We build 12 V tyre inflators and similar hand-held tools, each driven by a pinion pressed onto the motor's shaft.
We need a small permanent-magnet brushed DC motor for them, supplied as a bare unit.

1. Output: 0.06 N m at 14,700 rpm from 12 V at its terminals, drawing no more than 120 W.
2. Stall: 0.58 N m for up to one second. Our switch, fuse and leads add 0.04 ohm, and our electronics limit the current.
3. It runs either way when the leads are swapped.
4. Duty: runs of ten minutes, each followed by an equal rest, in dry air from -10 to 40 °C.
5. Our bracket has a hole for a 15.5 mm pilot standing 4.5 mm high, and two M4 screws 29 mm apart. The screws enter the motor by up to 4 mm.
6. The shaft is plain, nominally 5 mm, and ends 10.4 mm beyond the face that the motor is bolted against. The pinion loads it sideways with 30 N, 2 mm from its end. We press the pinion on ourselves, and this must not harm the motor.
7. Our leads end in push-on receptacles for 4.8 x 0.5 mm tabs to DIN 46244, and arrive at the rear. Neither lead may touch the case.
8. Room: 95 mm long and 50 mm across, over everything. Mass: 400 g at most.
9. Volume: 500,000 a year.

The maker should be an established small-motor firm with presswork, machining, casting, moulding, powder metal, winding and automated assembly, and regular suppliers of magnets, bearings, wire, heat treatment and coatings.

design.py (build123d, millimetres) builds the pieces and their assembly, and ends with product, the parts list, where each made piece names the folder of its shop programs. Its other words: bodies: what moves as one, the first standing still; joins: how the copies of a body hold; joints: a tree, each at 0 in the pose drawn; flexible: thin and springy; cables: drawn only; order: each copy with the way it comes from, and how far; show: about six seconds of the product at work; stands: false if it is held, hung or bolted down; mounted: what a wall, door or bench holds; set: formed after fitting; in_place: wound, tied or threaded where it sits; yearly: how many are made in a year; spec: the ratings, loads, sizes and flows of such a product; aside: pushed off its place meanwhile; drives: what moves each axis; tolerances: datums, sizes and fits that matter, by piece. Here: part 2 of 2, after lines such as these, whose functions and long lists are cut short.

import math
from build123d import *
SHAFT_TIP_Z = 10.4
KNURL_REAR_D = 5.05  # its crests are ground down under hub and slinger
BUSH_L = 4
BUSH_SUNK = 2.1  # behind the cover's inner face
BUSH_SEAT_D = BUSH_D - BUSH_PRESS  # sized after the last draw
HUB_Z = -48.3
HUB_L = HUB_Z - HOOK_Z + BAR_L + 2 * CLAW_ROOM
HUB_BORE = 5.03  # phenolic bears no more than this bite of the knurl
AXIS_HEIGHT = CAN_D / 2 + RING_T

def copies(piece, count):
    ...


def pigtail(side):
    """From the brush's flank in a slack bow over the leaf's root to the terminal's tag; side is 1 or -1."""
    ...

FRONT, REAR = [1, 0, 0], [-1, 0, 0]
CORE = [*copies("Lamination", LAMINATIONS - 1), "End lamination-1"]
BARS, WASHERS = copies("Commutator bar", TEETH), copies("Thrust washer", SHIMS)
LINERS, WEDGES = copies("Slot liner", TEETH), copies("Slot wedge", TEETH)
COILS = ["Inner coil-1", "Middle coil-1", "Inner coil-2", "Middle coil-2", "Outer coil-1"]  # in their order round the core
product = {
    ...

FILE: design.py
    "joins": [
        ["Flux ring-1", "Can-1", "stake"],
        ["Bearing outer ring-1", "Can-1", "press"],
        *[[copy, "Can-1", "glue"] for copy in ("Magnet stay-1", *copies("Magnet", 2))],
        # The spring is held by its own force between the magnets' edges, and their pull only helps
        *[["Magnet spring-1", magnet, "magnet"] for magnet in copies("Magnet", 2)],
        *[[copy, "Shaft-1", "press"] for copy in (*CORE, *copies("End insulator", 2), "Commutator hub-1", "Spacer-1", "Oil slinger-1")],
        *[["Commutator hub-1", bar, "overmould"] for bar in BARS],
        # Hot staking: an electrode closes each hook and burns the enamel off. The five coils are one wire that
        # passes round each hook; here two ends meet under it
        *[[BARS[k - step], coil, "stake"] for k, coil in enumerate(COILS) for step in (0, 1)],
        # The winding's varnish bonds the liners and the wedges
        *[[liner, copy, "glue"] for liner, wedge in zip(LINERS, WEDGES) for copy in ("End insulator-1", wedge)],
        ["Fan-1", "End insulator-2", "glue"],
        *[[f"Balancing putty-{k}", f"End insulator-{k}", "glue"] for k in (1, 2)],
        ["Rear bush-1", "Rear cover-1", "press"],
        ["Brush carrier-1", "Rear cover-1", "stake"],
        ["Can-1", "Rear cover-1", "stake"],
        *[[f"Brush-{k}", f"Brush arm-{k}", "press"] for k in (1, 2)],
        *[[f"Terminal-{k}", "Brush carrier-1", "stake"] for k in (1, 2)],
        *[[f"Rivet-{k}", "Brush carrier-1", "stake"] for k in (1, 2)],
    ],
    "joints": [{"name": "rotor", "type": "hinge", "on": "stator", "moves": "rotor", "at": [0, 0, AXIS_HEIGHT], "axis": FRONT}],
    # 120 conductors in 0.36 mWb give 6.9 mN m/A. The winding has 0.067 ohm; brushes and terminals are estimated at 0.4 V and 0.026 ohm,
    # and the losses at 1.3 A. On 12 V: 15,900 rpm unloaded, 0.06 N m at 10 A and 14,700 rpm. Stalled behind the host's 0.04 ohm of
    # leads, switch and fuse: 0.58 N m at 86 A, for a second at most, in which 200 W warm the brushes by 140 K.
    "drives": [{"joint": "rotor", "by": ["Magnet-1", "Inner coil-1"], "rated": 0.06, "peak": 0.58, "speed": 14700 * 6, "brake": False}],
    # One rail, 12 V DC at 10 A from the host, which has the switch, fuse and current limit. Its plugs go onto the two tabs;
    # the motor is sold without leads. Terminal-1, its pigtail and arm, Brush-1, a bar, the coils in two parallel paths,
    # an opposite bar, Brush-2, its pigtail and arm, Terminal-2. There is no brake, encoder or board.
    # Each pigtail comes tamped in its brush and is spot welded to its terminal's tag before the cover goes on; it is drawn as a cable
    "cables": [pigtail(1), pigtail(-1)],
    "order": [
        # The bars stand in the mould and the hub is pressed round them as powder
        {"group": "commutator", "steps": [{"put": BARS}, {"put": ["Commutator hub-1"], "from": REAR, "travel": 20}]},
        # The laminations lock into each other in the die's choke, and leave it as one pack
        {"group": "pack", "steps": [{"put": CORE[-1:]}, *[{"put": [lamination], "from": REAR, "travel": 2} for lamination in CORE[-2::-1]]]},
        # The shaft goes through the pack in one stroke. The ram's stops set pack, commutator and spacer from the shaft's tip
        {"group": "armature", "steps": [
            {"put": ["@pack"]},
            {"put": ["Shaft-1"], "from": REAR, "travel": 55},
            {"put": LINERS, "from": FRONT, "travel": 55},
            {"put": ["End insulator-1"], "from": FRONT, "travel": 30},
            {"put": ["End insulator-2"], "from": REAR, "travel": 40},
            {"put": ["@commutator"], "from": REAR, "travel": 30},
            *[{"put": [COILS[k]], "in_place": "wound"} for k in (0, 2, 1, 3, 4)],
            {"put": WEDGES, "from": FRONT, "travel": 55},
            # The hooks are staked, the coils varnished and the bars skimmed true to the journals here; the bars are made to size
            {"put": ["Fan-1"], "from": REAR, "travel": 40},
            # The putty is dabbed on, as much and where the balancing machine asks
            {"put": copies("Balancing putty", 2), "in_place": "poured"},
            {"put": ["Spacer-1"], "from": FRONT, "travel": 20},
            *[{"put": [copy], "from": REAR, "travel": 15} for copy in ("Oil slinger-1", *WASHERS)]]},
        *[{"group": f"brush {k}", "steps": [{"put": [f"Brush arm-{k}"]}, {"put": [f"Brush-{k}"], "from": [0, 0, way], "travel": 6}]} for k, way in ((1, 1), (2, -1))],
        # The bush is pressed in on a sizing pin, which leaves its bore as drawn
        {"group": "cover", "steps": [{"put": ["Rear cover-1"]}, {"put": ["Rear bush-1"], "from": FRONT, "travel": 10}]},
        {"group": "end cap", "steps": [
            {"put": ["Brush carrier-1"]},
            *[{"put": [f"@brush {k}"], "from": FRONT, "travel": 15} for k in (1, 2)],
            {"put": copies("Terminal", 2), "from": FRONT, "travel": 25},
            {"put": copies("Rivet", 2), "from": FRONT, "travel": 10},
            {"put": ["@cover"], "from": REAR, "travel": 15}]},
        {"group": "field", "steps": [
            {"put": ["Can-1"]},
            {"put": ["Bearing outer ring-1", "Bearing inner ring-1"], "from": REAR, "travel": 75},
            {"put": ["Magnet stay-1"], "path": [[0, -2, 0], [-65, 0, 0]]},
            {"put": copies("Magnet", 2), "from": REAR, "travel": 65},
            {"put": ["Magnet spring-1"], "from": REAR, "travel": 60},
            {"put": ["Flux ring-1"], "from": FRONT, "travel": 50}]},
        {"put": ["@end cap"]},
        {"put": ["@armature"], "from": FRONT, "travel": 25, "aside": {"Brush-1": [0, 0, -0.7], "Brush arm-1": [0, 0, -0.7], "Brush-2": [0, 0, 0.7], "Brush arm-2": [0, 0, 0.7]}},
        {"put": ["@field"], "from": FRONT, "travel": 80},
    ],
    "show": [{"move": {"rotor": 1080}, "seconds": 3, "steady": True}, {"move": {"rotor": 0}, "seconds": 3, "steady": True}],
    "tolerances": {
        "Rear cover": {"features": [{"at": [BUSH_SEAT_D / 2, 0, -BUSH_SUNK - BUSH_L / 2], "size": "H7"}]},
        # The commutator's seat and bore are held close: tighter would crack the phenolic, and looser would let go at running heat
        "Shaft": {"features": [{"at": [KNURL_REAR_D / 2, 0, HUB_Z - HUB_L / 2 - SHAFT_TIP_Z], "size": "h5"}]},
        "Commutator hub": {"features": [{"at": [HUB_BORE / 2, 0, -HUB_L / 2], "size": "JS6"}]},
    },
    "stands": False,
    "mounted": ["Can-1"],
    "spec": {
        "grams": 350,
        "size": [86, 44, 44], "volts": 12, "watts": 120,
        "loads": [{"on": "Shaft-1", "newtons": 30, "way": [0, 0, -1], "at": [SHAFT_TIP_Z - 2, 0, AXIS_HEIGHT]}],
    },
}
